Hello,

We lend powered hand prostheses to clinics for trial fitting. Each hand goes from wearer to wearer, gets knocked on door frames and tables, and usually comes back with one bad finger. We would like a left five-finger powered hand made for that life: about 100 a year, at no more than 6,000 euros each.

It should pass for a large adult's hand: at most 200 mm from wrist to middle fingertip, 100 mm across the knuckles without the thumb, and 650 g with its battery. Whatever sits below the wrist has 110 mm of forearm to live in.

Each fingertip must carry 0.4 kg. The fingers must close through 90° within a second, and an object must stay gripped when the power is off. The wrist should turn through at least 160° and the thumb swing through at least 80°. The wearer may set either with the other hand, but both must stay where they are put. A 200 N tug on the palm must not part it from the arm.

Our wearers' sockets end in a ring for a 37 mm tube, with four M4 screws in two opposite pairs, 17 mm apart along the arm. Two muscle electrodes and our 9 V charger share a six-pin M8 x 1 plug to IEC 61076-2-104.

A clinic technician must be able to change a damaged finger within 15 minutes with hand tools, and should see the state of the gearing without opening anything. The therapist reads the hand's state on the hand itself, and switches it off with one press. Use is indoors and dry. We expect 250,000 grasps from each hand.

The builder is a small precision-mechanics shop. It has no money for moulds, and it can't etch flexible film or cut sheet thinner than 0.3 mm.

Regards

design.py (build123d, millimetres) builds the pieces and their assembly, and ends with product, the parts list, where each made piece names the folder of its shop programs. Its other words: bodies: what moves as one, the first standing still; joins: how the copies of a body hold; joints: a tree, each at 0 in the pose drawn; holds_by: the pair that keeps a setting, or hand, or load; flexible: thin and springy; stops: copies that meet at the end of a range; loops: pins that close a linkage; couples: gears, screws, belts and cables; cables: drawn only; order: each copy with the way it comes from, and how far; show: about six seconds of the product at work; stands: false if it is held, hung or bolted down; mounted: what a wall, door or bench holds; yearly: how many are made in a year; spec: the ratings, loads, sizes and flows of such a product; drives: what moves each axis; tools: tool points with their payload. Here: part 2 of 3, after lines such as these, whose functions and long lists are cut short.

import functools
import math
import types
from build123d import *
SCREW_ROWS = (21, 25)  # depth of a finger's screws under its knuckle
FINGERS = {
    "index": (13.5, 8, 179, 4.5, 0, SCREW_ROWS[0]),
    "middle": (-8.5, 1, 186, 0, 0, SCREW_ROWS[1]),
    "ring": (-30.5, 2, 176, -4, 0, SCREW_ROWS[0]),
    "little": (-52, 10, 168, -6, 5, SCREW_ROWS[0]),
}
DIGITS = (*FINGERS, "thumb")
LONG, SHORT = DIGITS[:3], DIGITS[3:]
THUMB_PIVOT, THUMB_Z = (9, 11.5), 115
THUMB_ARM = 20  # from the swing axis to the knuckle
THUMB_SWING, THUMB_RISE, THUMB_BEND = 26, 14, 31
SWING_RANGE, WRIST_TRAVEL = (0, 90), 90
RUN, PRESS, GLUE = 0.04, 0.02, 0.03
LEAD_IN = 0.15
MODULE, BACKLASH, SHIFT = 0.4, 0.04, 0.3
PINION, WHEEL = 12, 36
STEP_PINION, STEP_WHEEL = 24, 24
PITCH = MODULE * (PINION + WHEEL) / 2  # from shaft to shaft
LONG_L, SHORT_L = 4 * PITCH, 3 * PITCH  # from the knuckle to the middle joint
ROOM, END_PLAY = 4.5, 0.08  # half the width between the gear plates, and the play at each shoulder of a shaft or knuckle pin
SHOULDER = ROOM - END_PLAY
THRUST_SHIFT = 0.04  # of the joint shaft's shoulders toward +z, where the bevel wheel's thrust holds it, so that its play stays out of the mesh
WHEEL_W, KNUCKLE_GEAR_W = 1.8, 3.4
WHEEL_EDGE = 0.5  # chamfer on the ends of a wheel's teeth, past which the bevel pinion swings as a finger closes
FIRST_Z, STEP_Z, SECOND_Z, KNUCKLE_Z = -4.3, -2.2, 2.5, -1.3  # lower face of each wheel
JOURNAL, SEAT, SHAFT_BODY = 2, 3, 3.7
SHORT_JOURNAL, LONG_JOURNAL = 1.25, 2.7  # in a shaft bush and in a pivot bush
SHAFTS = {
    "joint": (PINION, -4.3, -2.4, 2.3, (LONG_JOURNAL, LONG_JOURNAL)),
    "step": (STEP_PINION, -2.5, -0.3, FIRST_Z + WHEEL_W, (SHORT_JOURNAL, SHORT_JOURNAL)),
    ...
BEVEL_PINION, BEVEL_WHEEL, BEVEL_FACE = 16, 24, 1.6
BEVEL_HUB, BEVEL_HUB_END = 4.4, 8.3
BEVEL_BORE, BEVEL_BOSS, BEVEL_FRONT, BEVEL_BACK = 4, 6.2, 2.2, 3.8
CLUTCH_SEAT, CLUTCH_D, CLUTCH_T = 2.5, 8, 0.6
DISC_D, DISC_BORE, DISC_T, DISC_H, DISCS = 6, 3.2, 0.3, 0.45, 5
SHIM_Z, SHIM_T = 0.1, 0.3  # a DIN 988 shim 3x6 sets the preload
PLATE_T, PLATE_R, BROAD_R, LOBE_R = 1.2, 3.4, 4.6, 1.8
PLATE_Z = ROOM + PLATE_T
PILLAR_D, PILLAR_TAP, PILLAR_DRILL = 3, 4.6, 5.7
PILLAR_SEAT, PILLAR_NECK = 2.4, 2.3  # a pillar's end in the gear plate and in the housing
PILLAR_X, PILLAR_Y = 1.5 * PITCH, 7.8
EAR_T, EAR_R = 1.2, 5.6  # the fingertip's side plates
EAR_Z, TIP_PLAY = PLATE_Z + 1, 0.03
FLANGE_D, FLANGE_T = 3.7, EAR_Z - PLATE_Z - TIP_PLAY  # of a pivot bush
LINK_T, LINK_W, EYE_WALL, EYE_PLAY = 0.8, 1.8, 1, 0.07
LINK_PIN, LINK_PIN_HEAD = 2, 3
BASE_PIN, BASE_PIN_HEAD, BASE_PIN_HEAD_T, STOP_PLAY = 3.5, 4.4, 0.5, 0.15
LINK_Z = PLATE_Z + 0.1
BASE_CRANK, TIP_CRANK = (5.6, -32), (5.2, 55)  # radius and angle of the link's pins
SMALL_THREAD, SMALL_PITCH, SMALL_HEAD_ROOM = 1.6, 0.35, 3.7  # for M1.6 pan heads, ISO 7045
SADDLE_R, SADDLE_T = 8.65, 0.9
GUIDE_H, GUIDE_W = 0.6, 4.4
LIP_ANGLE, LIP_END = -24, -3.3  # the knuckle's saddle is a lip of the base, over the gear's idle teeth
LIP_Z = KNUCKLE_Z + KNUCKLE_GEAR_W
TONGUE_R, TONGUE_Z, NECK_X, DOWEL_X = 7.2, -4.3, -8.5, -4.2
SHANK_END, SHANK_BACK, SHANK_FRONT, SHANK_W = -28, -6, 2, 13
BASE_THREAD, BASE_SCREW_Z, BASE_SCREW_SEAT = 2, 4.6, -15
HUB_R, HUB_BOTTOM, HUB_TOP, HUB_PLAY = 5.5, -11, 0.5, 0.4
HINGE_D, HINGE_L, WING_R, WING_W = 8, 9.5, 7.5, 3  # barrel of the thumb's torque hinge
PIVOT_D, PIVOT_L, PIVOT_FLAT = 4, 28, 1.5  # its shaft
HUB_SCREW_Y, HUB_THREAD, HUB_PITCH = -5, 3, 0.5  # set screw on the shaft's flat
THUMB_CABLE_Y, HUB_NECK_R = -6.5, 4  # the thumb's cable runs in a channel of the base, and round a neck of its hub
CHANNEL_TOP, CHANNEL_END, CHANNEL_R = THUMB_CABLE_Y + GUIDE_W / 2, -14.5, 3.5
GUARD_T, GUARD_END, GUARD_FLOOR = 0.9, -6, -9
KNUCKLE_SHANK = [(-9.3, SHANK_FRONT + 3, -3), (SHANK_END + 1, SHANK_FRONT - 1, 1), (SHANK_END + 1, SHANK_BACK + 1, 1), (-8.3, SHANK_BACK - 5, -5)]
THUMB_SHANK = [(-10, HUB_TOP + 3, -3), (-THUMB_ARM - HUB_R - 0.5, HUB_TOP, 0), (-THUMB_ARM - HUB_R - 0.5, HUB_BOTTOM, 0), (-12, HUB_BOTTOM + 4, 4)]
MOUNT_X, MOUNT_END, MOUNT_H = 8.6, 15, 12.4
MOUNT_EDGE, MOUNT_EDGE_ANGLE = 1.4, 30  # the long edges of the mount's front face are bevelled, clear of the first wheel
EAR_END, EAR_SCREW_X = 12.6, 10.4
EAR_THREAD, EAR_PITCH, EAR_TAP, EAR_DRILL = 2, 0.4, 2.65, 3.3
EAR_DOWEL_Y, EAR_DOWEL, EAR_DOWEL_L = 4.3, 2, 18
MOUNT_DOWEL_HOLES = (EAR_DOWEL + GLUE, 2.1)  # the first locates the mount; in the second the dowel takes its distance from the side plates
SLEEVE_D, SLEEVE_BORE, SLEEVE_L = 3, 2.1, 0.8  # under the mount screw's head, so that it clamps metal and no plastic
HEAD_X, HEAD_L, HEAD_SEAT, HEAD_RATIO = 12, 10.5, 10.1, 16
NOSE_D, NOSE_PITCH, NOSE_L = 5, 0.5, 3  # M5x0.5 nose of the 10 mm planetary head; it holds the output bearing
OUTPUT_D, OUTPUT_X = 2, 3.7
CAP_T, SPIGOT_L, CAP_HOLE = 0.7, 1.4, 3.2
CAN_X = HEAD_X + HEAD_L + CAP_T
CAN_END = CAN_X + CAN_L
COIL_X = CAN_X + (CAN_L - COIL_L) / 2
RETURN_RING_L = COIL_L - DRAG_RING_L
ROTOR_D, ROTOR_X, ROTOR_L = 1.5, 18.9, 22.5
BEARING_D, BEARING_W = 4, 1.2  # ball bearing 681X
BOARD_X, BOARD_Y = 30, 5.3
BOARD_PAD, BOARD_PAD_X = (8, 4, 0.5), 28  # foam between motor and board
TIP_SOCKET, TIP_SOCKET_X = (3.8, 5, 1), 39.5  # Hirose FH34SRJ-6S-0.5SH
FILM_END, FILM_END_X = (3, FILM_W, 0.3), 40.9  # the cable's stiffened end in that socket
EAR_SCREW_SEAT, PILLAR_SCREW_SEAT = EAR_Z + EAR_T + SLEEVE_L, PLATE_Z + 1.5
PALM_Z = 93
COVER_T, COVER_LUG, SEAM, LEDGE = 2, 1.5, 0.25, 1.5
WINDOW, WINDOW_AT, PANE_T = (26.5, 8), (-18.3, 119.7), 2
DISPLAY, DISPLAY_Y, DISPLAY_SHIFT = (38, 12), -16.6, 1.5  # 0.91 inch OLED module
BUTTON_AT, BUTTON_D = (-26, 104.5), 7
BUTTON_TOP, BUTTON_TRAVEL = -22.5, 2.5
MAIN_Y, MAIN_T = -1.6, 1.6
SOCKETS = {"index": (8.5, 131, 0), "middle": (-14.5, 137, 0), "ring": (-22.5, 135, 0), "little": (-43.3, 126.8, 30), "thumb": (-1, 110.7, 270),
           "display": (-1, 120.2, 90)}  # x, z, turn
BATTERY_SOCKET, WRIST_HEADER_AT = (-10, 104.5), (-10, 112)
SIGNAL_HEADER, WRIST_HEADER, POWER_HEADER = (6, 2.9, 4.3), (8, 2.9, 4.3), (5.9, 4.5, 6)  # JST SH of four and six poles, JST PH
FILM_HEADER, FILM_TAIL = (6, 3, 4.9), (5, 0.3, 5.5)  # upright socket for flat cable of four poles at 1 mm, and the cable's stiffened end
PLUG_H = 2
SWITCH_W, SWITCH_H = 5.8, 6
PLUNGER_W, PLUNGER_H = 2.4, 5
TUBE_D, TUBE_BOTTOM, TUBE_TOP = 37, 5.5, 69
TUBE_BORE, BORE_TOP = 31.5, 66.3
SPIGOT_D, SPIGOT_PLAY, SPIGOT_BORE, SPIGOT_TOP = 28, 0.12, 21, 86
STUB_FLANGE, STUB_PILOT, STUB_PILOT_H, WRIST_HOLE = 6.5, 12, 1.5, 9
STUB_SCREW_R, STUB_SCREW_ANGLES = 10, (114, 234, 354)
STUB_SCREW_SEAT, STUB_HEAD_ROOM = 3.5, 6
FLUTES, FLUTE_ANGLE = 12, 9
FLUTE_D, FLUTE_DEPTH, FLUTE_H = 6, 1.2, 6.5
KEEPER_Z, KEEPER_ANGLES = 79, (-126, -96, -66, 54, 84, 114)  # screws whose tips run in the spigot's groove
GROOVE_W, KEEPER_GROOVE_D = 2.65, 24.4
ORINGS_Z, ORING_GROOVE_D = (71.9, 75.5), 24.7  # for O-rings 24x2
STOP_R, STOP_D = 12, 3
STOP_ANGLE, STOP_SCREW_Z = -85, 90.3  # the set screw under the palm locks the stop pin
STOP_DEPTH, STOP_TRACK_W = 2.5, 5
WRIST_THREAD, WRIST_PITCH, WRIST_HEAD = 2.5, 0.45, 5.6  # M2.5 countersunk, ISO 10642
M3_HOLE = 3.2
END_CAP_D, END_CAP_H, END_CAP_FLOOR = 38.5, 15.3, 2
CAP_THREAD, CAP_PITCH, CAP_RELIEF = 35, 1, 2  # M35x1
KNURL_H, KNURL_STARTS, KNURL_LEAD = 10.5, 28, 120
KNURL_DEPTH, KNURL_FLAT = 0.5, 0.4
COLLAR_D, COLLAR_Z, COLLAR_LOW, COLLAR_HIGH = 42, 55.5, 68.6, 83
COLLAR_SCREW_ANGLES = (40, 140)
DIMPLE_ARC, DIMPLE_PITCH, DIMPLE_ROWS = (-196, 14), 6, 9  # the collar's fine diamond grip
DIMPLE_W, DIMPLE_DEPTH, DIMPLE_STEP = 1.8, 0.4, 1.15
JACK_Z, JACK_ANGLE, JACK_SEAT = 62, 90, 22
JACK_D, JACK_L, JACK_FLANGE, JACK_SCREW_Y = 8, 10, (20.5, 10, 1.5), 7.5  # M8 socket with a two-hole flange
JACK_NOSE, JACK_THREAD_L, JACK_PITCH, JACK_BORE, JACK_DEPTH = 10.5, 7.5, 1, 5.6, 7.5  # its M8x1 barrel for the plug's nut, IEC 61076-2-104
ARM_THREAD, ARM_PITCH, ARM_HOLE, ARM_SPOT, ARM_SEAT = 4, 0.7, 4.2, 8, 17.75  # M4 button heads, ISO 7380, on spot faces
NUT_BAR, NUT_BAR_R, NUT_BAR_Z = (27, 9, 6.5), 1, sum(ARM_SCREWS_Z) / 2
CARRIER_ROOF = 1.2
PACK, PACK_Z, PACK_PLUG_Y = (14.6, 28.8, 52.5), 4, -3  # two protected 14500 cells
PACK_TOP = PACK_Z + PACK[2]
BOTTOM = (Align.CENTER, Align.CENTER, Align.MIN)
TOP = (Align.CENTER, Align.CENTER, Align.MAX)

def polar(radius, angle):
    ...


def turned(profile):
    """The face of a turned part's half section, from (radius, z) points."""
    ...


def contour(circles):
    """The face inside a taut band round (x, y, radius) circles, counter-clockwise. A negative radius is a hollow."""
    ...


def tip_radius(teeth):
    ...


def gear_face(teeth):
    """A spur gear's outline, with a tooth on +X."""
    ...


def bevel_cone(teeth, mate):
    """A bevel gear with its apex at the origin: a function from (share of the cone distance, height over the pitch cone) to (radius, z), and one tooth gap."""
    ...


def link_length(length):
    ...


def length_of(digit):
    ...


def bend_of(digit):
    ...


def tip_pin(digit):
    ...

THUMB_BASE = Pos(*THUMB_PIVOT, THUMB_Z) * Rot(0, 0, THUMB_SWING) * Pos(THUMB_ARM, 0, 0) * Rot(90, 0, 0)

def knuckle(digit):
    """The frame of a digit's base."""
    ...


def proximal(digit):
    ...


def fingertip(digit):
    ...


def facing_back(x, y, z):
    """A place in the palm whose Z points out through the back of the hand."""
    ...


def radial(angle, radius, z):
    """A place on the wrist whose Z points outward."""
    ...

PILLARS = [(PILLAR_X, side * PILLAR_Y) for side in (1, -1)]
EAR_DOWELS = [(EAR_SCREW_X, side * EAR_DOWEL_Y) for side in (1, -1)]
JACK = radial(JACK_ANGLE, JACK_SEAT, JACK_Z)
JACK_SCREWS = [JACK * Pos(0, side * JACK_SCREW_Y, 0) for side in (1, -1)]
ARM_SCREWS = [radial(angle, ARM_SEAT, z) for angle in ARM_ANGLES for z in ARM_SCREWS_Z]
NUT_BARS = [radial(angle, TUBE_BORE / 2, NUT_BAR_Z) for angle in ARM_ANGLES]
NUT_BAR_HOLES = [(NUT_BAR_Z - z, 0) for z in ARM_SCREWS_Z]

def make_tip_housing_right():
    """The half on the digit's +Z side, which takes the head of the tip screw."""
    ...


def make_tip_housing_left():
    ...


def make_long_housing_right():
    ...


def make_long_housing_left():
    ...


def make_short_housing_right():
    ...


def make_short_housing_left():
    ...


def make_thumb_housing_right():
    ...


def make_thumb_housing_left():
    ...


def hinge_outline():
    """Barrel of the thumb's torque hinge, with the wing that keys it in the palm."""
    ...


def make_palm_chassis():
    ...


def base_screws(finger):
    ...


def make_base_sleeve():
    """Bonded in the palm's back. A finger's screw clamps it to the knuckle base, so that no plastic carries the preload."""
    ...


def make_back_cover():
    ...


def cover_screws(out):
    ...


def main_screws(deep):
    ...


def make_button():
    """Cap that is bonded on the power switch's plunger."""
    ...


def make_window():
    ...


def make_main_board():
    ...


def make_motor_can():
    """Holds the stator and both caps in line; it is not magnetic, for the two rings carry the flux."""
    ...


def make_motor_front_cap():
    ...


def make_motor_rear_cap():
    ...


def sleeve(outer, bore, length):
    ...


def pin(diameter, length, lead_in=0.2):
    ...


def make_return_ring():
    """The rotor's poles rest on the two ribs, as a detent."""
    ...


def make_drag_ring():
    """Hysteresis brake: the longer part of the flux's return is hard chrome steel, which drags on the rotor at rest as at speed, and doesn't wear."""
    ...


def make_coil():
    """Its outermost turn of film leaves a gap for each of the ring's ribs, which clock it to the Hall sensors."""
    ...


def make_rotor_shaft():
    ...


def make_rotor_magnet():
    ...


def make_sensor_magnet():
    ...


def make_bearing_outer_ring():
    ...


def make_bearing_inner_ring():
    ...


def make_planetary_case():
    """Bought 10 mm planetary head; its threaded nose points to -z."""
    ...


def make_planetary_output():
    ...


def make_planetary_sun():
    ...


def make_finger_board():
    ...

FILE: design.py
# ---- Fingertip frame

def make_motor_mount():
    """Block for the planetary head's nose. The side plates are dowelled and screwed on its two seats."""
    with BuildPart() as mount:
        with BuildSketch():
            RectangleRounded(2 * (EAR_Z + EAR_T), MOUNT_H, 0.5)
        extrude(amount=MOUNT_END - MOUNT_X)
        with Locations(*[(side * (EAR_Z + 2), 0) for side in (1, -1)]):
            Box(4, 20, EAR_END - MOUNT_X, align=BOTTOM, mode=Mode.SUBTRACT)
        front = mount.faces().sort_by(Axis.Z)[0]
        chamfer(front.edges().filter_by(Axis.X), MOUNT_EDGE, angle=MOUNT_EDGE_ANGLE, reference=front)
        with Locations((0, 0, MOUNT_END - MOUNT_X)):
            CounterBoreHole(NOSE_D / 2, HEAD_SEAT / 2, MOUNT_END - HEAD_X)
        chamfer(mount.faces().sort_by(Axis.Z)[-1].inner_wires()[0].edges(), 2 * LEAD_IN)
        with Locations(*[Pos(side * EAR_Z, 0, EAR_SCREW_X - MOUNT_X) * Rot(0, 90 * side, 0) for side in (1, -1)]):
            CounterBoreHole((EAR_THREAD - EAR_PITCH) / 2, EAR_THREAD / 2, EAR_TAP, EAR_DRILL)
        # The dowels slide in with a slow retaining compound, which leaves the thin walls without stress; it sets with both side plates slipped on
        for (x, y), diameter in zip(EAR_DOWELS, MOUNT_DOWEL_HOLES):
            with Locations(*[Pos(side * EAR_Z, y, x - MOUNT_X) * Rot(0, 90 * side, 0) for side in (1, -1)]):
                CounterSinkHole(diameter / 2, EAR_DOWEL / 2 + LEAD_IN, EAR_Z + 1, 90)
    return mount.part


def side_plate(crank):
    """Joins the motor mount to the middle joint, and takes the link's pin."""
    corner = MOUNT_H / 2 - 1
    with BuildPart() as plate:
        with BuildSketch():
            add(contour([(0, 0, EAR_R), (EAR_END - 1.2, -corner, 1), (EAR_END - 1.2, corner, 1), (*crank, 2.1)]))
            Circle(SEAT / 2, mode=Mode.SUBTRACT)
            with Locations(crank):
                Circle(LINK_PIN / 2, mode=Mode.SUBTRACT)
            with Locations(*EAR_DOWELS):
                Circle(EAR_DOWEL / 2, mode=Mode.SUBTRACT)
            with Locations((EAR_SCREW_X, 0)):
                Circle(SLEEVE_BORE / 2, mode=Mode.SUBTRACT)
        extrude(amount=EAR_T)
    return plate.part


def make_tip_plate():
    return side_plate(tip_pin("index"))


def make_thumb_plate():
    return side_plate(tip_pin("thumb"))


def make_screw_sleeve():
    return sleeve(SLEEVE_D, SLEEVE_BORE, SLEEVE_L)


def make_bevel_pinion():
    point, inner, gap = bevel_cone(BEVEL_PINION, BEVEL_WHEEL)
    toe, heel = point(inner, -1.4 * MODULE), point(1, -1.4 * MODULE)
    with BuildPart() as gear:
        revolve(turned([(0, toe[1]), toe, point(inner, MODULE), point(1, MODULE), heel, (BEVEL_HUB / 2, heel[1]), (BEVEL_HUB / 2, BEVEL_HUB_END), (0, BEVEL_HUB_END)]), Axis.Z)
        with PolarLocations(0, BEVEL_PINION):
            add(gap, mode=Mode.SUBTRACT)
        with BuildSketch():
            Circle(OUTPUT_D / 2)
            with Locations((1.75, 0)):
                Rectangle(2, 3, mode=Mode.SUBTRACT)
        extrude(amount=10, mode=Mode.SUBTRACT)
    return gear.part


def make_bevel_wheel():
    point, inner, gap = bevel_cone(BEVEL_WHEEL, BEVEL_PINION)
    toe, heel, bore, boss = point(inner, -1.4 * MODULE), point(1, -1.4 * MODULE), BEVEL_BORE / 2, BEVEL_BOSS / 2
    with BuildPart() as gear:
        revolve(turned([(bore, BEVEL_FRONT), (boss, BEVEL_FRONT), (boss, toe[1]), toe, point(inner, MODULE), point(1, MODULE), heel, (heel[0], BEVEL_BACK),
                        (bore, BEVEL_BACK)]), Axis.Z)
        with PolarLocations(0, BEVEL_WHEEL):
            add(gap, mode=Mode.SUBTRACT)
    return gear.part


def clutch_hub_steps():
    return [(BEVEL_BORE - RUN, SHAFTS["joint"][3], BEVEL_BACK), (CLUTCH_D, BEVEL_BACK, BEVEL_BACK + CLUTCH_T)]


def make_clutch_hub():
    """Pressed on the joint shaft up to its shoulder. It centres the bevel wheel, which drives it by friction on the flange."""
    with BuildPart() as hub:
        revolve(turned(stepped(clutch_hub_steps())), Axis.Z)
        Cylinder(CLUTCH_SEAT / 2, 10, mode=Mode.SUBTRACT)
        chamfer(hub.faces().sort_by(Axis.Z)[0].inner_wires()[0].edges(), 0.1)
    return hub.part


def make_clutch_spring():
    """Disc springs in series, drawn free: the first bears on the shim with its bore, the last on the bevel wheel with its rim."""
    cone, land = DISC_H - DISC_T, 0.1
    radii = (DISC_BORE / 2, DISC_BORE / 2 + land, DISC_D / 2 - land, DISC_D / 2)
    with BuildPart() as stack:
        for k in range(DISCS):
            under = [(r, k * DISC_H + rise) for r, rise in zip(radii, (cone, cone, 0, 0) if k % 2 else (0, 0, cone, cone))]
            revolve(turned([*under, *[(r, z + DISC_T) for r, z in reversed(under)]]), Axis.Z)
    return stack.part


# ---- Second reducer

def shaft_steps(kind):
    """(diameter, from, to) along a pinion shaft, from its -z journal to its +z one."""
    teeth, low, high, stop, (left, right) = SHAFTS[kind]
    seat, tip = SEAT + PRESS, 2 * tip_radius(teeth)
    start, end = (side * SHOULDER + THRUST_SHIFT * (kind == "joint") for side in (-1, 1))
    if kind == "joint":
        middle = [(SHAFT_BODY, start, low), (tip, low, high), (SHAFT_BODY, high, SHIM_Z), (SEAT - RUN, SHIM_Z, stop), (CLUTCH_SEAT + PRESS, stop, end)]
    elif stop > 0:
        middle = [(SHAFT_BODY, start, low), (tip, low, high), (SHAFT_BODY, high, stop), (seat, stop, end)]
    else:
        middle = [(seat, start, stop), (SHAFT_BODY, stop, low), (tip, low, high), (SHAFT_BODY, high, end)]
    return [(JOURNAL - RUN, start - left, start), *[step for step in middle if step[2] - step[1] > 0.01], (JOURNAL - RUN, end, end + right)]


def stepped(steps):
    """Half section of a stepped shaft, with a lead-in at each end."""
    points = [(d / 2, z) for d, low, high in steps for z in (low, high)]
    (r0, z0), (r1, z1) = points[0], points[-1]
    return [(0, z0), (r0 - 0.2, z0), (r0, z0 + 0.2), *points[1:-1], (r1, z1 - 0.2), (r1 - 0.2, z1), (0, z1)]


def pinion_shaft(kind):
    teeth, low, high = SHAFTS[kind][:3]
    with BuildPart() as shaft:
        revolve(turned(stepped([(min(d, SHAFT_BODY), a, b) for d, a, b in shaft_steps(kind)])), Axis.Z)
        extrude(Pos(0, 0, low) * gear_face(teeth), high - low)
    return shaft.part


def make_joint_shaft():
    """Turns on the middle joint's axis and carries the slip clutch with the bevel wheel."""
    return pinion_shaft("joint")


def make_step_shaft():
    """The extra stage of a long finger."""
    return pinion_shaft("step")


def make_first_shaft():
    return pinion_shaft("first")


def make_second_shaft():
    return pinion_shaft("second")


def make_last_shaft():
    """Its pinion walks round the knuckle gear."""
    return pinion_shaft("last")


def spur_gear(teeth, width, dowel=None):
    with BuildPart() as gear:
        extrude(gear_face(teeth), width)
        Cylinder(SEAT / 2, width, align=BOTTOM, mode=Mode.SUBTRACT)
        chamfer(gear.edges(Select.LAST).filter_by(GeomType.CIRCLE), LEAD_IN)
        if dowel:
            with Locations((dowel, 0)):
                Cylinder(SEAT / 2, width, align=BOTTOM, mode=Mode.SUBTRACT)
    return gear.part


def make_wheel():
    """Its teeth are chamfered on both faces, so that it goes on either way round."""
    face = tip_radius(WHEEL) - WHEEL_EDGE
    with BuildPart() as wheel:
        add(spur_gear(WHEEL, WHEEL_W))
        revolve(turned([(0, 0), (face, 0), (face + WHEEL_W / 2, WHEEL_W / 2), (face, WHEEL_W), (0, WHEEL_W)]), Axis.Z, mode=Mode.INTERSECT)
    return wheel.part


def make_step_wheel():
    return spur_gear(STEP_WHEEL, WHEEL_W)


def make_knuckle_gear():
    return spur_gear(WHEEL, KNUCKLE_GEAR_W, DOWEL_X)


def shaft_places(length):
    """The pivots and gear shafts of a cage."""
    return [(k * PITCH, 0) for k in range(round(length / PITCH) + 1)]


def gear_plate(length, outline):
    """Side plate of the gear cage; the notch just past the knuckle meets the base pin when the digit is open."""
    with BuildPart() as plate:
        with BuildSketch():
            add(contour([(0, 0, PLATE_R), (*polar(*BASE_CRANK), -BASE_PIN / 2 - STOP_PLAY), *outline]))
            with Locations(*shaft_places(length)):
                Circle(SEAT / 2, mode=Mode.SUBTRACT)
            with Locations(*PILLARS):
                Circle(PILLAR_SEAT / 2, mode=Mode.SUBTRACT)
        extrude(amount=PLATE_T)
    return plate.part


def make_long_plate():
    waist = PLATE_R + 2
    return gear_plate(LONG_L, [(9, -5.4, 1.5), (*PILLARS[1], LOBE_R), (PILLAR_X + 4.2, -waist, -2), (LONG_L, 0, PLATE_R), (PILLAR_X + 4.2, waist, -2),
                               (*PILLARS[0], LOBE_R), (2.5, 4.2, 2)])


def make_short_plate():
    return gear_plate(SHORT_L, [(9, -5.4, 1.5), (*PILLARS[1], LOBE_R), (PILLAR_X + 3, -7.3, -1), (SHORT_L, 0, BROAD_R), (PILLAR_X + 3, 7.3, -1),
                                (*PILLARS[0], LOBE_R), (2.5, 4.2, 2)])


def pillar_profile():
    """One end, from its face to its shoulder: the neck that carries the housing, a lead-in, and the seat that is pressed in the gear plate."""
    neck, seat = PILLAR_NECK / 2, (PILLAR_SEAT + PRESS) / 2
    return [(neck - 0.1, PILLAR_SCREW_SEAT), (neck, PILLAR_SCREW_SEAT - 0.1), (neck, PLATE_Z + 0.3), (seat, PLATE_Z), (seat, ROOM), (PILLAR_D / 2, ROOM)]


def make_pillar():
    """Holds the two gear plates apart and in line; the housing's screw tightens on its end."""
    with BuildPart() as pillar:
        revolve(turned([(0, 0), (0, PILLAR_SCREW_SEAT), *pillar_profile(), (PILLAR_D / 2, 0)]), Axis.Z)
        with Locations((0, 0, PILLAR_SCREW_SEAT)):
            CounterBoreHole((SMALL_THREAD - SMALL_PITCH) / 2, SMALL_THREAD / 2, PILLAR_TAP, PILLAR_DRILL)
        mirror(about=Plane.XY)
    return pillar.part


def bush_steps():
    return [(SEAT + PRESS, 0, PLATE_T), (FLANGE_D, PLATE_T, PLATE_T + FLANGE_T), (SEAT - RUN, PLATE_T + FLANGE_T, EAR_Z + EAR_T - ROOM - 0.05)]


def make_pivot_bush():
    """Pressed in a gear plate: a shaft runs inside it, and the fingertip's plate or the housing sits on its outer end."""
    with BuildPart() as bush:
        revolve(turned(stepped(bush_steps())), Axis.Z)
        Cylinder(JOURNAL / 2, 10, mode=Mode.SUBTRACT)
    return bush.part


def make_shaft_bush():
    """Pressed flush in a gear plate."""
    with BuildPart() as bush:
        revolve(turned(stepped(bush_steps()[:1])), Axis.Z)
        Cylinder(JOURNAL / 2, 10, mode=Mode.SUBTRACT)
    return bush.part


def link_eyes(length):
    """x and diameter of the eyes for base pin and link pin."""
    return [(0, BASE_PIN + EYE_PLAY), (link_length(length), LINK_PIN + EYE_PLAY)]


def link(length):
    span, waist = link_length(length), LINK_W / 2 + 1.5
    root, tip = (d / 2 + EYE_WALL for d in (BASE_PIN, LINK_PIN))
    near, far = root + 0.9, span - tip - 0.7
    with BuildPart() as part:
        with BuildSketch():
            add(contour([(0, 0, root), (near, -waist, -1.5), (far, -waist, -1.5), (span, 0, tip), (far, waist, -1.5), (near, waist, -1.5)]))
            for x, diameter in link_eyes(length):
                with Locations((x, 0)):
                    Circle(diameter / 2, mode=Mode.SUBTRACT)
        extrude(amount=LINK_T)
    return part.part


def make_long_link():
    return link(LONG_L)


def make_short_link():
    return link(SHORT_L)


def link_pin_steps():
    return [(LINK_PIN_HEAD, -0.6, 0), (LINK_PIN + PRESS, 0, EAR_Z + EAR_T - LINK_Z)]


def make_link_pin():
    with BuildPart() as part:
        revolve(turned(stepped(link_pin_steps())), Axis.Z)
    return part.part


def base_pin_steps():
    return [(BASE_PIN_HEAD, -EAR_Z - BASE_PIN_HEAD_T, -EAR_Z), (BASE_PIN, -EAR_Z, TONGUE_Z), (SEAT + PRESS, TONGUE_Z, KNUCKLE_Z - 0.1)]


def make_base_pin():
    """Pressed into the base up to its shoulder; its head keeps the link on."""
    with BuildPart() as part:
        revolve(turned(stepped(base_pin_steps())), Axis.Z)
    return part.part


# ---- Bases

def knuckle_pin_steps():
    end = SHOULDER + LONG_JOURNAL
    head = KNUCKLE_Z + KNUCKLE_GEAR_W
    return [(JOURNAL - RUN, -end, -SHOULDER), (SEAT + PRESS, -SHOULDER, head), (SHAFT_BODY, head, SHOULDER), (JOURNAL - RUN, SHOULDER, end)]


def make_knuckle_pin():
    with BuildPart() as part:
        revolve(turned(stepped(knuckle_pin_steps())), Axis.Z)
    return part.part


def tongue_holes(turn=0):
    """x, y and diameter of the holes for knuckle pin, gear dowel and base pin."""
    return [(0, 0, SEAT), (*polar(DOWEL_X, turn), SEAT - PRESS), (*polar(BASE_CRANK[0], BASE_CRANK[1] + turn), SEAT)]


def base_outline(shank, turn=0):
    return contour([(0, 0, TONGUE_R), *shank, (0, 0, SADDLE_R), (*polar(SADDLE_R - 0.45, LIP_ANGLE + turn), 0.5)])


def gear_pocket(turn=0):
    """The wall round the knuckle gear: down the neck, round the inside of the lip, and out past the lip's end."""
    radius = SADDLE_R - SADDLE_T
    end = math.degrees(math.asin(LIP_END / radius)) + turn
    return [(-radius, 16), (-radius, 0), polar(radius, end), (16, polar(radius, end)[1])]


def base_blank(shank, half_width, turn=0):
    """A base with its tongue, the pocket for the knuckle gear, and the lip that carries the cable over that gear."""
    wall = gear_pocket(turn)
    with BuildPart() as base:
        extrude(base_outline(shank, turn), half_width, both=True)
        with Locations((NECK_X, 0, LIP_Z), (NECK_X, 0, TONGUE_Z - 10)):
            Box(20, 30, 10, align=(Align.MIN, Align.CENTER, Align.MIN), mode=Mode.SUBTRACT)
        with BuildSketch(Plane.XY.offset(KNUCKLE_Z)):
            with BuildLine():
                ThreePointArc(wall[1], (0, SADDLE_T - SADDLE_R), wall[2])
                Polyline(*wall[2:], (wall[3][0], wall[0][1]), *wall[:2])
            make_face()
        extrude(amount=10, dir=(0, 0, 1), mode=Mode.SUBTRACT)
        for x, y, diameter in tongue_holes(turn):
            with Locations((x, y, KNUCKLE_Z)):
                CounterSinkHole(diameter / 2, diameter / 2 + LEAD_IN, 5, 90)
    return base.part


def make_knuckle_base():
    with BuildPart() as base:
        add(base_blank(KNUCKLE_SHANK, SHANK_W / 2))
        with Locations(*[Pos(-row, 0, side * BASE_SCREW_Z) * Rot(90, 0, 0) for row in SCREW_ROWS for side in (1, -1)]):
            Cylinder(BASE_THREAD / 2, 20, mode=Mode.SUBTRACT)
    return base.part


def channel_outline():
    """From the side: the cable's channel leaves the saddle and rises into the thumb base."""
    x, y = CHANNEL_END + CHANNEL_R, CHANNEL_TOP - CHANNEL_R
    return contour([*[(*centre, CHANNEL_R) for centre in ((x, y), (x, HUB_BOTTOM - 4), (8, HUB_BOTTOM - 4), (8, HUB_BOTTOM + 1))], (0, 0, -SADDLE_R)])


def neck_outline():
    """From below, in x and z: the channel goes on round the hub's neck, as far as the cable wraps it."""
    z, far = LIP_Z + CHANNEL_R, -THUMB_ARM - 9
    centres = ((CHANNEL_END + 1, z), (GUARD_END, z), (GUARD_END, z + 4), (far, z + 4), (far, -5), (far + 3, -5))
    return contour([*[(*centre, CHANNEL_R) for centre in centres], (-THUMB_ARM, 0, -HUB_NECK_R)])

def make_thumb_base():
    with BuildPart() as base:
        add(base_blank(THUMB_SHANK, HUB_R, THUMB_RISE))
        # The hub, round the upright swing axis
        with BuildSketch(Plane.XZ):
            with Locations((-THUMB_ARM, 0)):
                Rectangle(10, 20, align=(Align.MAX, Align.CENTER))
                Circle(HUB_R, mode=Mode.SUBTRACT)
                Circle(PIVOT_D / 2)
        extrude(amount=20, both=True, mode=Mode.SUBTRACT)
        with Locations((-THUMB_ARM, HUB_SCREW_Y, -PIVOT_FLAT / 2)):
            Cylinder(HUB_THREAD / 2, HUB_R, align=TOP, mode=Mode.SUBTRACT)
        extrude(Pos(0, 0, -GUIDE_W / 2) * channel_outline(), 10, dir=(0, 0, 1), mode=Mode.SUBTRACT)
        extrude(Plane.XZ.offset(-CHANNEL_TOP) * neck_outline(), 10, dir=(0, -1, 0), mode=Mode.SUBTRACT)
    return base.part


def make_thumb_guard():
    """Bonded over the cable's channel, within the base's outline: a side wall and a floor. The cable's narrow end can be threaded under it."""
    outside = HUB_R - 0.1
    with BuildPart() as guard:
        with BuildSketch(Plane.XY.offset(-GUIDE_W / 2)):
            add(base_outline(THUMB_SHANK, THUMB_RISE))
            with Locations((GUARD_END, CHANNEL_TOP)):
                Rectangle(THUMB_ARM + GUARD_END, 10, align=Align.MAX, mode=Mode.INTERSECT)
        extrude(amount=outside + GUIDE_W / 2, dir=(0, 0, 1))
        with BuildSketch(Plane.XY.offset(outside - GUARD_T)):
            Rectangle(60, 30)
            with Locations((CHANNEL_END + 0.1, GUARD_FLOOR)):
                Rectangle(20, 10, align=(Align.MIN, Align.MAX), mode=Mode.SUBTRACT)
        extrude(amount=-10, mode=Mode.SUBTRACT)
    return guard.part


# ---- Wrist

def stub_profile():
    outer, bore, ceiling, top = TUBE_D / 2, SPIGOT_D / 2, PALM_Z - STUB_FLANGE, PALM_Z + STUB_PILOT_H
    return [(bore + 0.5, TUBE_TOP), (outer - 0.3, TUBE_TOP), (outer, TUBE_TOP + 0.3), (outer, PALM_Z - 0.3), (outer - 0.3, PALM_Z), (STUB_PILOT / 2, PALM_Z),
            (STUB_PILOT / 2, top - 0.4), (STUB_PILOT / 2 - 0.4, top), (WRIST_HOLE / 2, top), (WRIST_HOLE / 2, ceiling), (bore, ceiling), (bore, TUBE_TOP + 1.3)]


def make_wrist_stub():
    """Screwed under the palm; it turns on the tube's spigot."""
    with BuildPart() as stub:
        revolve(turned(stub_profile()), Axis.Z)
        with Locations((0, 0, TUBE_TOP)):
            with PolarLocations((TUBE_D + FLUTE_D) / 2 - FLUTE_DEPTH, FLUTES, FLUTE_ANGLE):
                Cylinder(FLUTE_D / 2, FLUTE_H, align=BOTTOM, mode=Mode.SUBTRACT)
        with Locations(*[radial(a, TUBE_D / 2, KEEPER_Z) for a in KEEPER_ANGLES]):
            CounterSinkHole(WRIST_THREAD / 2, WRIST_HEAD / 2, 6, 90)
        with Locations(*[Pos(*polar(STUB_SCREW_R, a), PALM_Z - STUB_FLANGE) * Rot(180, 0, 0) for a in STUB_SCREW_ANGLES]):
            CounterBoreHole(M3_HOLE / 2, STUB_HEAD_ROOM / 2, STUB_FLANGE - STUB_SCREW_SEAT, STUB_FLANGE)
        with Locations((*polar(STOP_R, STOP_ANGLE), PALM_Z)):
            Cylinder((STOP_D - PRESS) / 2, STUB_FLANGE, align=TOP, mode=Mode.SUBTRACT)
        with Locations(radial(STOP_ANGLE, TUBE_D / 2, STOP_SCREW_Z)):
            Hole(WRIST_THREAD / 2, TUBE_D / 2 - STOP_R - 0.5)
    return stub.part


def tube_profile():
    outer, spigot, thread, bore = TUBE_D / 2, (SPIGOT_D - SPIGOT_PLAY) / 2, CAP_THREAD / 2, TUBE_BORE / 2
    groove = lambda z, d: [(spigot, z - GROOVE_W / 2), (d / 2, z - GROOVE_W / 2), (d / 2, z + GROOVE_W / 2), (spigot, z + GROOVE_W / 2)]
    return [(bore + 0.3, TUBE_BOTTOM), (thread - 0.7, TUBE_BOTTOM), (thread, TUBE_BOTTOM + 0.7), (thread, END_CAP_H - CAP_RELIEF), (thread - 0.7, END_CAP_H - CAP_RELIEF),
            (thread - 0.7, END_CAP_H), (outer, END_CAP_H), (outer, TUBE_TOP - 0.3), (outer - 0.3, TUBE_TOP), (spigot, TUBE_TOP),
            *[point for z in ORINGS_Z for point in groove(z, ORING_GROOVE_D)], *groove(KEEPER_Z, KEEPER_GROOVE_D), (spigot, SPIGOT_TOP - 1.3), (spigot - 0.5, SPIGOT_TOP),
            (SPIGOT_BORE / 2, SPIGOT_TOP), (SPIGOT_BORE / 2, BORE_TOP), (bore, BORE_TOP), (bore, TUBE_BOTTOM + 0.3)]


def stop_track_angle():
    """Half the arc that the track's cutter follows, for the stop pin to touch its ends."""
    return WRIST_TRAVEL - math.degrees((STOP_TRACK_W - STOP_D) / 2 / STOP_R)


def make_wrist_tube():
    with BuildPart() as tube:
        revolve(turned(tube_profile()), Axis.Z)
        with BuildSketch(Plane.XY.offset(SPIGOT_TOP)):
            with BuildLine(mode=Mode.PRIVATE):
                track = CenterArc((0, 0), STOP_R, STOP_ANGLE - stop_track_angle(), 2 * stop_track_angle())
            SlotArc(track, STOP_TRACK_W)
        extrude(amount=-STOP_DEPTH, mode=Mode.SUBTRACT)
        with Locations(*ARM_SCREWS):
            Cylinder(ARM_SPOT / 2, 2, align=BOTTOM, mode=Mode.SUBTRACT)
            Hole(ARM_HOLE / 2, 5)
        with Locations(*[radial(a, TUBE_D / 2, JACK_Z) for a in COLLAR_SCREW_ANGLES]):
            Hole(WRIST_THREAD / 2, 5)
        with Locations(radial(JACK_ANGLE, TUBE_D / 2, JACK_Z)):
            Hole(JACK_D / 2 + 0.2, 5)
    return tube.part


def end_cap_profile():
    outer, thread = END_CAP_D / 2, CAP_THREAD / 2
    return [(0, 0), (outer - 0.8, 0), (outer, 0.8), (outer, KNURL_H), (outer - 0.6, KNURL_H + 0.6), (outer - 0.6, END_CAP_H - 0.3), (outer - 0.9, END_CAP_H), (thread, END_CAP_H),
            (thread, END_CAP_FLOOR + CAP_RELIEF), (thread + 0.2, END_CAP_FLOOR + CAP_RELIEF), (thread + 0.2, END_CAP_FLOOR), (0, END_CAP_FLOOR)]


def knurl_groove(left):
    """One start, from 2 mm under the cap's floor; the left-hand grooves are a little shallower."""
    floor, half = END_CAP_D / 2 - KNURL_DEPTH + 0.05 * left, KNURL_FLAT / 2
    section = turned([(floor, -2 - half), (floor + 1, -3 - half), (floor + 1, half - 1), (floor, half - 2)])
    return Solid.sweep(section, Edge.make_helix(KNURL_LEAD, KNURL_H + 4, floor, (0, 0, -2), lefthand=left), is_frenet=True)


def make_end_cap():
    with BuildPart() as cap:
        revolve(turned(end_cap_profile()), Axis.Z)
        # Coarse diamond grip: a many-start groove of each hand
        for left in (False, True):
            with PolarLocations(0, KNURL_STARTS):
                add(knurl_groove(left), mode=Mode.SUBTRACT)
    return cap.part


def dimple():
    with BuildPart() as pyramid:
        for height in (0.1, -DIMPLE_DEPTH):
            with BuildSketch(Plane.XY.offset(height)):
                RegularPolygon(DIMPLE_W / 2 + 1.5 * height, 4)
        loft(ruled=True)
    return pyramid.part


def make_wrist_collar():
    """Guard round the wrist joint, swept up on the palm side."""
    with BuildPart() as collar:
        with Locations((0, 0, COLLAR_Z)):
            Cylinder(COLLAR_D / 2, COLLAR_HIGH - COLLAR_Z, align=BOTTOM)
            chamfer(collar.edges().sort_by(Axis.Z)[0], 0.5)
            # Pad for the wrist socket's flange
            with Locations(Rot(0, 0, JACK_ANGLE)):
                Box(JACK_SEAT, JACK_FLANGE[0] + 1, 2 * (JACK_Z - COLLAR_Z), align=(Align.MIN, Align.CENTER, Align.MIN))
            Cylinder(TUBE_D / 2 + 0.15, 30, align=BOTTOM, mode=Mode.SUBTRACT)
        with Locations((0, 0, TUBE_TOP - 0.5)):
            Cylinder(TUBE_D / 2 + 0.5, 30, align=BOTTOM, mode=Mode.SUBTRACT)
        with BuildSketch(Plane.YZ):
            add(contour([(-30, COLLAR_LOW, 0), (-13, COLLAR_LOW + 22, 22), (13, COLLAR_HIGH - 5, -5), (30, COLLAR_HIGH, 0), (30, 120, 0), (-30, 120, 0)]))
        extrude(amount=30, both=True, mode=Mode.SUBTRACT)
        with Locations(*[radial(a, COLLAR_D / 2, JACK_Z) for a in COLLAR_SCREW_ANGLES]):
            CounterSinkHole(WRIST_THREAD / 2 + 0.1, WRIST_HEAD / 2, 5, 90)
        with Locations(JACK):
            Hole(JACK_D / 2 + 0.2, 6)
        with Locations(*JACK_SCREWS):
            Hole(1.5, 6)
        # A key reaches the keeper screws that the collar covers
        with Locations(*[radial(a, COLLAR_D / 2, KEEPER_Z) for a in KEEPER_ANGLES if a > 0]):
            Hole(WRIST_HEAD / 2 + 0.15, 5)
        # Fine diamond grip round the back
        with Locations(*[radial(a + DIMPLE_PITCH / 2 * (row % 2), COLLAR_D / 2, JACK_Z + DIMPLE_STEP * (row - DIMPLE_ROWS // 2))
                         for a in range(*DIMPLE_ARC, DIMPLE_PITCH) for row in range(DIMPLE_ROWS)]):
            add(dimple(), mode=Mode.SUBTRACT)
    return collar.part


def make_nut_bar():
    """Its crown, at z = 0, lies against the tube's bore: two screws clamp the wearer's socket and the tube's wall to it."""
    with BuildPart() as bar:
        with BuildSketch():
            RectangleRounded(*NUT_BAR[:2], NUT_BAR_R)
        extrude(amount=-NUT_BAR[2])
        with Locations((0, 0, -TUBE_BORE / 2)):
            Cylinder(TUBE_BORE / 2, 2 * NUT_BAR[0], rotation=(0, 90, 0), mode=Mode.INTERSECT)
        with Locations(*NUT_BAR_HOLES):
            Hole(ARM_THREAD / 2)
    return bar.part


def make_battery_carrier():
    """Sleeve that holds the pack in the tube. It hangs on the nut bars, and keeps them behind their holes while the screws are out."""
    radius, bottom = TUBE_BORE / 2 - 0.15, END_CAP_FLOOR + 0.5
    with BuildPart() as carrier:
        with BuildSketch(Plane.XY.offset(bottom)):
            SlotOverall(PACK[1] + 3.4, PACK[0] + 3.4, rotation=90)
            Rectangle(40, NUT_BAR[1] + 3.6)
            Circle(radius, mode=Mode.INTERSECT)
        extrude(amount=PACK_TOP + CARRIER_ROOF - bottom)
        with BuildSketch():
            SlotOverall(PACK[1] + 0.4, PACK[0] + 0.6, rotation=90)
        extrude(amount=PACK_TOP, mode=Mode.SUBTRACT)
        # The roof shields the cells from the wrist socket, and lets their plug through
        with Locations((0, PACK_PLUG_Y, PACK_TOP)):
            Cylinder(4.5, 5, mode=Mode.SUBTRACT)
        with Locations(*[Pos(0, 0, 0.15) * place for place in NUT_BARS]):
            Box(NUT_BAR[0] + 0.3, NUT_BAR[1] + 0.2, NUT_BAR[2] + 0.15, align=TOP, mode=Mode.SUBTRACT)
    return carrier.part


# ---- Bought parts

def make_battery():
    with BuildPart() as pack:
        with BuildSketch():
            SlotOverall(PACK[1], PACK[0], rotation=90)
        extrude(amount=PACK[2])
        with Locations((0, PACK_PLUG_Y, PACK[2])):
            add(socket(*POWER_HEADER))
    return pack.part


def screw(kind, d, length, head, height):
    with BuildPart() as part:
        rim = {"pan": [(d / 2, 0), (head / 2, 0), (head / 2, 0.45 * height), (0.31 * head, height), (0, height)],
               "cap": [(d / 2, 0), (head / 2, 0), (head / 2, 0.9 * height), (head / 2 - 0.1 * height, height), (0, height)],
               "button": [(d / 2, 0), (head / 2, 0), (head / 2, 0.15 * height), (0.455 * head, 0.4 * height), (0.205 * head, height), (0, height)],
               "countersunk": [(d / 2, -height), (head / 2, 0), (0, 0)]}[kind]
        revolve(turned([(0, -length), (0.38 * d, -length), (d / 2, 0.12 * d - length), *rim]), Axis.Z)
        with BuildSketch(Plane.XY.offset(rim[-1][1])):
            if kind == "pan":
                Rectangle(0.5 * head, 0.13 * head)
                Rectangle(0.13 * head, 0.5 * head)
            else:
                RegularPolygon((0.36 if kind == "button" else 0.42) * d, 6)
        extrude(amount=-0.55 * height, mode=Mode.SUBTRACT)
    return part.part


def insert(d, length):
    with BuildPart() as part:
        Cylinder((d + 1) / 2, length, align=TOP)
        Cylinder(d / 2, length, align=TOP, mode=Mode.SUBTRACT)
    return part.part


def set_screw(d, length):
    with BuildPart() as part:
        revolve(turned([(0, -length), (0.38 * d, -length), (d / 2, 0.12 * d - length), (d / 2, 0), (0, 0)]), Axis.Z)
        with BuildSketch():
            RegularPolygon(0.29 * d, 6)
        extrude(amount=-d / 2, mode=Mode.SUBTRACT)
    return part.part


def make_hinge_barrel():
    """Torque hinge: spring clips inside the barrel grip the shaft."""
    with BuildPart() as barrel:
        extrude(hinge_outline(), HINGE_L)
        chamfer(barrel.faces().sort_by(Axis.Z)[-1].edges(), 0.3)
        with Locations((0, 0, HINGE_L)):
            Hole(PIVOT_D / 2, HINGE_L - 1)
    return barrel.part


def make_hinge_shaft():
    """The flat faces +x."""
    with BuildPart() as shaft:
        add(pin(PIVOT_D - RUN, PIVOT_L, 0.4))
        with Locations((PIVOT_FLAT, 0, THUMB_Z + HUB_SCREW_Y - PALM_Z - 1)):
            Box(1, PIVOT_D, 5, align=(Align.MIN, Align.CENTER, Align.CENTER), mode=Mode.SUBTRACT)
    return shaft.part


def make_o_ring():
    with BuildPart() as ring:
        Torus(13, 1)
    return ring.part


def make_battery_pad():
    """Drawn free; the pack squeezes it by a third."""
    with BuildPart() as pad:
        Cylinder(5, 3, align=BOTTOM)
    return pad.part


def make_cable_bush():
    with BuildPart() as bush:
        outer, length = WRIST_HOLE / 2 - 0.05, STUB_FLANGE + STUB_PILOT_H
        revolve(turned([(4.2, -1), (5.5, -1), (5.5, 0), (outer, 0), (outer, length - 0.3), (outer - 0.3, length), (3.9, length), (3.5, length - 0.4), (3.5, -0.3)]), Axis.Z)
    return bush.part


def make_wrist_socket():
    """The threaded barrel, with the pins and their key inside, stands out of the flange; the solder cups lie behind it."""
    floor = JACK_NOSE - JACK_DEPTH
    with BuildPart() as socket:
        with BuildSketch():
            SlotOverall(*JACK_FLANGE[:2], rotation=90)
            with Locations((0, JACK_SCREW_Y), (0, -JACK_SCREW_Y)):
                Circle(1.1, mode=Mode.SUBTRACT)
        extrude(amount=JACK_FLANGE[2])
        revolve(turned([(0, -JACK_L), (3.2, -JACK_L), (3.2, -7), (JACK_D / 2, -7), (JACK_D / 2, JACK_NOSE - 0.5), (JACK_D / 2 - 0.5, JACK_NOSE), (JACK_BORE / 2, JACK_NOSE),
                        (JACK_BORE / 2, floor), (0, floor)]), Axis.Z)
        with Locations((0, 0, floor)):
            with PolarLocations(1.7, 6):
                Cylinder(0.3, 5, align=BOTTOM)
        with Locations((JACK_BORE / 2, 0, floor)):
            Box(1, 0.8, JACK_DEPTH, align=BOTTOM)
    return socket.part


def make_display():
    """The glass faces +z."""
    with BuildPart() as display:
        with Locations((-DISPLAY_SHIFT, 0)):
            Box(30, DISPLAY[1] - 0.5, 1.5, align=TOP)
        with Locations((0, 0, -1.5)):
            Box(*DISPLAY, 1.2, align=TOP)
    return display.part


def socket(width, depth, height):
    """Shrouded header with a key rib."""
    with BuildPart() as part:
        Box(width, depth, height, align=BOTTOM)
        with Locations((0, 0, 1)):
            Box(width - 1, depth - 1, height, align=BOTTOM, mode=Mode.SUBTRACT)
        with Locations((0, depth / 2 - 0.5, 0)):
            Box(1, 0.8, height, align=BOTTOM)
    return part.part


def plug(width, depth, height):
    with BuildPart() as part:
        with Locations((0, 0, 1)):
            Box(width - 1 + RUN, depth - 1 + RUN, height + PLUG_H - 1, align=BOTTOM)
        with Locations((0, depth / 2 - 0.5, 0)):
            Box(1, 0.8, 20, mode=Mode.SUBTRACT)
    return part.part


def make_film_socket():
    with BuildPart() as part:
        Box(*FILM_HEADER, align=BOTTOM)
        with Locations((0, 0, 1)):
            Box(FILM_TAIL[0] + 0.1, FILM_TAIL[1], FILM_HEADER[2], align=BOTTOM, mode=Mode.SUBTRACT)
    return part.part


def make_film_tail():
    with BuildPart() as tail:
        with Locations((0, 0, 1)):
            Box(FILM_TAIL[0], FILM_TAIL[1] + RUN, FILM_TAIL[2], align=BOTTOM)
    return tail.part


def make_finger_socket():
    """Its mouth faces +x, and a lever at its back locks the cable."""
    with BuildPart() as part:
        Box(*TIP_SOCKET, align=BOTTOM)
        with Locations((FILM_END_X - TIP_SOCKET_X, 0, TIP_SOCKET[2] / 2)):
            Box(FILM_END[0], FILM_END[1] + 0.1, FILM_END[2], mode=Mode.SUBTRACT)
    return part.part


def make_film_end():
    with BuildPart() as end:
        Box(*FILM_END[:2], FILM_END[2] + RUN)
    return end.part


def make_board_pad():
    """Drawn free; the motor squeezes it by two fifths, so that it presses the board on its ledges."""
    with BuildPart() as pad:
        Box(*BOARD_PAD, align=TOP)
    return pad.part


def make_switch():
    with BuildPart() as switch:
        Box(SWITCH_W, SWITCH_W, SWITCH_H, align=BOTTOM)
        with Locations((0, 0, 1)):
            Box(PLUNGER_W + 0.1, PLUNGER_W + 0.1, SWITCH_H, align=BOTTOM, mode=Mode.SUBTRACT)
    return switch.part


def make_switch_plunger():
    with BuildPart() as plunger:
        with Locations((0, 0, 1 + BUTTON_TRAVEL)):
            Box(PLUNGER_W, PLUNGER_W, SWITCH_H + PLUNGER_H - 1 - BUTTON_TRAVEL, align=BOTTOM)
    return plunger.part


# ---- Where the copies stand

ALONG = Rot(0, 90, 0)  # a turned part's axis along the digit
FLIP = Rot(180, 0, 0)
MAIN_BOARD = facing_back(0, MAIN_Y + MAIN_T, PALM_Z)
SIGNAL_SOCKETS = {name: facing_back(x, MAIN_Y, z) * Rot(0, 0, turn) for name, (x, z, turn) in SOCKETS.items()}
WRIST_SOCKET = facing_back(WRIST_HEADER_AT[0], MAIN_Y, WRIST_HEADER_AT[1])
POWER_SOCKETS = [facing_back(BATTERY_SOCKET[0], MAIN_Y, BATTERY_SOCKET[1]), Pos(0, PACK_PLUG_Y, PACK_TOP)]
BUTTON_BASE = facing_back(BUTTON_AT[0], MAIN_Y, BUTTON_AT[1])


def in_tip(x, digits=DIGITS):
    return [fingertip(d) * Pos(x, 0, 0) * ALONG for d in digits]


def on_board(x, height=0):
    """Places on the finger boards, from their undersides."""
    return [fingertip(d) * Pos(x, BOARD_Y + height, 0) * Rot(-90, 0, 0) for d in DIGITS]


def both_sides(frame, points, z):
    """Places at +z and then at -z, each with its own Z pointing outward."""
    return [frame * Pos(x, y, side * z) * Rot(90 - 90 * side, 0, 0) for side in (1, -1) for x, y in points]


def bush_places(digit, long):
    """The long bushes carry both pivots and the last shaft's more heavily loaded end; the short ones carry the other journals."""
    knuckle_pivot, last, *others, middle_pivot = shaft_places(length_of(digit))
    right, left = both_sides(proximal(digit), [last], ROOM)
    return [right, *both_sides(proximal(digit), [knuckle_pivot, middle_pivot], ROOM)] if long else [*both_sides(proximal(digit), others, ROOM), left]


def on_shaft(digit, number, z=0, turn=0):
    return proximal(digit) * Pos(number * PITCH, 0, z) * Rot(0, 0, turn)


def link_pins(digit):
    return (knuckle(digit) * Pos(*polar(*BASE_CRANK), -LINK_Z - LINK_T)).position, (fingertip(digit) * Pos(*tip_pin(digit), -LINK_Z - LINK_T)).position


def link_place(digit):
    base, tip = link_pins(digit)
    return Plane(base, x_dir=tip - base, z_dir=Plane(knuckle(digit)).z_dir).location


if __name__ == "__main__":
    tip_housing_right, tip_housing_left = make_tip_housing_right(), make_tip_housing_left()
    long_housing_right, long_housing_left = make_long_housing_right(), make_long_housing_left()
    knuckle_base, knuckle_gear, knuckle_pin, pivot_bush, pillar = make_knuckle_base(), make_knuckle_gear(), make_knuckle_pin(), make_pivot_bush(), make_pillar()
    long_plate, short_plate, tip_plate, thumb_plate, motor_mount = make_long_plate(), make_short_plate(), make_tip_plate(), make_thumb_plate(), make_motor_mount()
    long_link, short_link, link_pin, base_pin, gear_dowel = make_long_link(), make_short_link(), make_link_pin(), make_base_pin(), pin(SEAT, 6)
    joint_shaft, step_shaft, first_shaft, second_shaft, last_shaft = make_joint_shaft(), make_step_shaft(), make_first_shaft(), make_second_shaft(), make_last_shaft()
    wheel, step_wheel, bevel_wheel, bevel_pinion = make_wheel(), make_step_wheel(), make_bevel_wheel(), make_bevel_pinion()
    planetary_case, planetary_output, planetary_sun = make_planetary_case(), make_planetary_output(), make_planetary_sun()
    motor_can, front_cap, rear_cap, coil, finger_board = make_motor_can(), make_motor_front_cap(), make_motor_rear_cap(), make_coil(), make_finger_board()
    rotor_shaft, rotor_magnet, sensor_magnet, outer_ring, inner_ring = make_rotor_shaft(), make_rotor_magnet(), make_sensor_magnet(), make_bearing_outer_ring(), make_bearing_inner_ring()
    return_ring, shaft_bush, screw_sleeve, mount_dowel = make_return_ring(), make_shaft_bush(), make_screw_sleeve(), pin(EAR_DOWEL, EAR_DOWEL_L)
    power_plug, film_socket, film_tail, o_ring = plug(*POWER_HEADER), make_film_socket(), make_film_tail(), make_o_ring()
    pillar_screw, mount_screw = screw("pan", SMALL_THREAD, 4, 3.2, 1.3), screw("pan", EAR_THREAD, 4, 4, 1.6)
    tip_screw, base_screw = screw("pan", 1.7, 8, 3.2, 1.4), screw("pan", BASE_THREAD, 14, 4, 1.6)
    palm_screw, stub_screw = screw("pan", 2, 5, 4, 1.6), screw("cap", 3, 8, 5.5, 3)
    collar_screw, keeper_screw = (screw("countersunk", WRIST_THREAD, length, WRIST_HEAD, 1.55) for length in (5, 6))
    arm_screw, nut_bar, base_sleeve = screw("button", ARM_THREAD, 8, 7.6, 2.2), make_nut_bar(), make_base_sleeve()
    clutch_hub, clutch_spring, drag_ring = make_clutch_hub(), make_clutch_spring(), make_drag_ring()
    shim = sleeve(DISC_D, SEAT, SHIM_T)
    finger_socket, film_end, board_pad = make_finger_socket(), make_film_end(), make_board_pad()
    small_insert, large_insert = insert(2, 3), insert(3, 4)
    bearing_places = [place for pair in zip(in_tip(CAN_X + SPIGOT_L - BEARING_W), in_tip(CAN_END - SPIGOT_L)) for place in pair]
    gap = 180 / WHEEL

    assembly = Compound(children=[
        Location() * make_wrist_tube(),  # Wrist tube-1
        Location() * make_end_cap(),  # End cap-1
        Location() * make_wrist_collar(),  # Wrist collar-1
        Location() * make_battery_carrier(),  # Battery carrier-1
        Pos(0, 0, PACK_Z) * make_battery(),  # Battery-1
        Pos(0, 0, END_CAP_FLOOR) * make_battery_pad(),  # Battery pad-1
        *[Pos(0, 0, z) * o_ring for z in ORINGS_Z],  # Friction ring
        JACK * make_wrist_socket(),  # Wrist socket-1
        *[place * small_insert for place in JACK_SCREWS],  # Socket insert
        *[place * Pos(0, 0, JACK_FLANGE[2]) * palm_screw for place in JACK_SCREWS],  # Socket screw
        *[place * arm_screw for place in ARM_SCREWS],  # Carrier screw
        *[radial(a, COLLAR_D / 2, JACK_Z) * collar_screw for a in COLLAR_SCREW_ANGLES],  # Collar screw
        *[place * nut_bar for place in NUT_BARS],  # Nut bar
        Location() * make_wrist_stub(),  # Wrist stub-1
        Pos(0, 0, PALM_Z + STUB_PILOT_H) * FLIP * make_cable_bush(),  # Cable bush-1
        Pos(*polar(STOP_R, STOP_ANGLE), PALM_Z - 0.5 - 8) * pin(STOP_D, 8),  # Stop pin-1
        radial(STOP_ANGLE, TUBE_D / 2, STOP_SCREW_Z) * set_screw(WRIST_THREAD, 5),  # Stop screw-1
        *[radial(a, TUBE_D / 2, KEEPER_Z) * keeper_screw for a in KEEPER_ANGLES],  # Keeper screw
        *[Pos(*polar(STUB_SCREW_R, a), PALM_Z - STUB_SCREW_SEAT) * FLIP * stub_screw for a in STUB_SCREW_ANGLES],  # Stub screw
        Location() * make_palm_chassis(),  # Palm chassis-1
        *[Pos(*polar(STUB_SCREW_R, a), PALM_Z) * FLIP * large_insert for a in STUB_SCREW_ANGLES],  # Stub insert
        *[place * small_insert for place in main_screws(MAIN_T) + cover_screws(0)],  # Palm insert
        *[place * palm_screw for place in main_screws(0) + cover_screws(COVER_LUG)],  # Palm screw
        Location() * make_back_cover(),  # Back cover-1
        facing_back(WINDOW_AT[0], DISPLAY_Y, WINDOW_AT[1]) * make_window(),  # Window-1
        facing_back(WINDOW_AT[0] + DISPLAY_SHIFT, DISPLAY_Y, WINDOW_AT[1]) * make_display(),  # Display-1
        MAIN_BOARD * make_main_board(),  # Main board-1
        *[SIGNAL_SOCKETS[d] * film_socket for d in DIGITS],  # Film socket
        *[SIGNAL_SOCKETS[d] * film_tail for d in DIGITS],  # Film tail
        SIGNAL_SOCKETS["display"] * socket(*SIGNAL_HEADER),  # Signal socket-1
        SIGNAL_SOCKETS["display"] * plug(*SIGNAL_HEADER),  # Signal plug-1
        WRIST_SOCKET * socket(*WRIST_HEADER),  # Wrist header-1
        WRIST_SOCKET * plug(*WRIST_HEADER),  # Wrist plug-1
        POWER_SOCKETS[0] * socket(*POWER_HEADER),  # Battery socket-1
        *[place * power_plug for place in POWER_SOCKETS],  # Battery plug
        BUTTON_BASE * make_switch(),  # Power switch-1
        BUTTON_BASE * make_switch_plunger(),  # Switch plunger-1
        BUTTON_BASE * Pos(0, 0, SWITCH_H + BUTTON_TRAVEL + 0.5) * make_button(),  # Button-1
        THUMB_BASE * make_thumb_base(),  # Thumb base-1
        THUMB_BASE * make_thumb_guard(),  # Thumb guard-1
        Pos(*THUMB_PIVOT, PALM_Z) * make_hinge_barrel(),  # Hinge barrel-1
        Pos(*THUMB_PIVOT, PALM_Z + 1) * Rot(0, 0, THUMB_SWING + 90) * make_hinge_shaft(),  # Hinge shaft-1
        THUMB_BASE * Pos(-THUMB_ARM, HUB_SCREW_Y, -HUB_R) * FLIP * set_screw(HUB_THREAD, HUB_R - PIVOT_FLAT),  # Hub screw-1
        *[knuckle(d) * knuckle_base for d in FINGERS],  # Knuckle base
        *[place * base_screw for d in FINGERS for place in base_screws(d)],  # Base screw
        *[place * FLIP * base_sleeve for d in FINGERS for place in base_screws(d)],  # Base sleeve
        *[knuckle(d) * Pos(0, 0, KNUCKLE_Z) * knuckle_gear for d in DIGITS],  # Knuckle gear
        *[knuckle(d) * knuckle_pin for d in DIGITS],  # Knuckle pin
        *[knuckle(d) * Pos(DOWEL_X, 0, TONGUE_Z + 0.05) * gear_dowel for d in DIGITS],  # Gear dowel
        *[knuckle(d) * Pos(*polar(*BASE_CRANK), 0) * base_pin for d in DIGITS],  # Base pin
        *[proximal(d) * Pos(0, 0, z) * long_plate for d in LONG for z in (ROOM, -PLATE_Z)],  # Long plate
        *[proximal(d) * Pos(0, 0, z) * short_plate for d in SHORT for z in (ROOM, -PLATE_Z)],  # Short plate
        *[proximal(d) * Pos(x, y, 0) * pillar for d in DIGITS for x, y in PILLARS],  # Pillar

        *[place * pivot_bush for d in DIGITS for place in bush_places(d, True)],  # Pivot bush
        *[place * shaft_bush for d in DIGITS for place in bush_places(d, False)],  # Shaft bush
        *[proximal(d) * long_housing_right for d in LONG],  # Long housing right
        *[proximal(d) * long_housing_left for d in LONG],  # Long housing left
        proximal("little") * make_short_housing_right(),  # Short housing right-1
        proximal("little") * make_short_housing_left(),  # Short housing left-1
        proximal("thumb") * make_thumb_housing_right(),  # Thumb housing right-1
        proximal("thumb") * make_thumb_housing_left(),  # Thumb housing left-1
        *[place * pillar_screw for d in DIGITS for place in both_sides(proximal(d), PILLARS, PILLAR_SCREW_SEAT)],  # Pillar screw
        *[on_shaft(d, 1, 0, 180 / PINION + WHEEL / PINION * bend_of(d)) * last_shaft for d in DIGITS],  # Last shaft
        *[on_shaft(d, 1, SECOND_Z, gap) * wheel for d in DIGITS],  # Wheel
        *[on_shaft(d, 2) * second_shaft for d in LONG],  # Second shaft
        *[on_shaft(d, 2, STEP_Z, 180 / STEP_WHEEL) * step_wheel for d in LONG],  # Step wheel
        *[on_shaft(d, 3) * step_shaft for d in LONG],  # Step shaft
        *[on_shaft(d, 2) * first_shaft for d in SHORT],  # First shaft
        *[on_shaft(d, 3 if d in LONG else 2, FIRST_Z, gap) * wheel for d in DIGITS],  # Wheel
        *[on_shaft(d, 4 if d in LONG else 3) * joint_shaft for d in DIGITS],  # Joint shaft
        *[fingertip(d) * Rot(0, 0, 180 / BEVEL_WHEEL) * bevel_wheel for d in DIGITS],  # Bevel wheel
        *[fingertip(d) * clutch_hub for d in DIGITS],  # Clutch hub
        *[fingertip(d) * Pos(0, 0, SHIM_Z + 0.05) * clutch_spring for d in DIGITS],  # Clutch spring
        *[fingertip(d) * Pos(0, 0, SHIM_Z) * shim for d in DIGITS],  # Shim
        *[link_place(d) * long_link for d in LONG],  # Long link
        *[link_place(d) * short_link for d in SHORT],  # Short link
        *[fingertip(d) * Pos(*tip_pin(d), -EAR_Z - EAR_T) * link_pin for d in DIGITS],  # Link pin
        *[fingertip(d) * Pos(0, 0, z) * tip_plate for d in FINGERS for z in (EAR_Z, -EAR_Z - EAR_T)],  # Tip plate
        *[fingertip("thumb") * Pos(0, 0, z) * thumb_plate for z in (EAR_Z, -EAR_Z - EAR_T)],  # Thumb plate
        *[place * motor_mount for place in in_tip(MOUNT_X)],  # Motor mount
        *[place * bevel_pinion for place in in_tip(0)],  # Bevel pinion
        *[place * planetary_case for place in in_tip(HEAD_X)],  # Planetary case
        *[place * planetary_output for place in in_tip(HEAD_X)],  # Planetary output
        *[place * planetary_sun for place in in_tip(ROTOR_X)],  # Planetary sun
        *[place * motor_can for place in in_tip(CAN_X)],  # Motor can
        *[place * return_ring for place in in_tip(COIL_X)],  # Return ring
        *[place * drag_ring for place in in_tip(COIL_X + RETURN_RING_L)],  # Drag ring
        *[place * coil for place in in_tip(COIL_X)],  # Coil
        *[place * FLIP * front_cap for place in in_tip(CAN_X + SPIGOT_L)],  # Motor front cap
        *[place * rear_cap for place in in_tip(CAN_END - SPIGOT_L)],  # Motor rear cap
        *[place * outer_ring for place in bearing_places],  # Bearing outer ring
        *[place * inner_ring for place in bearing_places],  # Bearing inner ring
        *[place * rotor_shaft for place in in_tip(ROTOR_X)],  # Rotor shaft
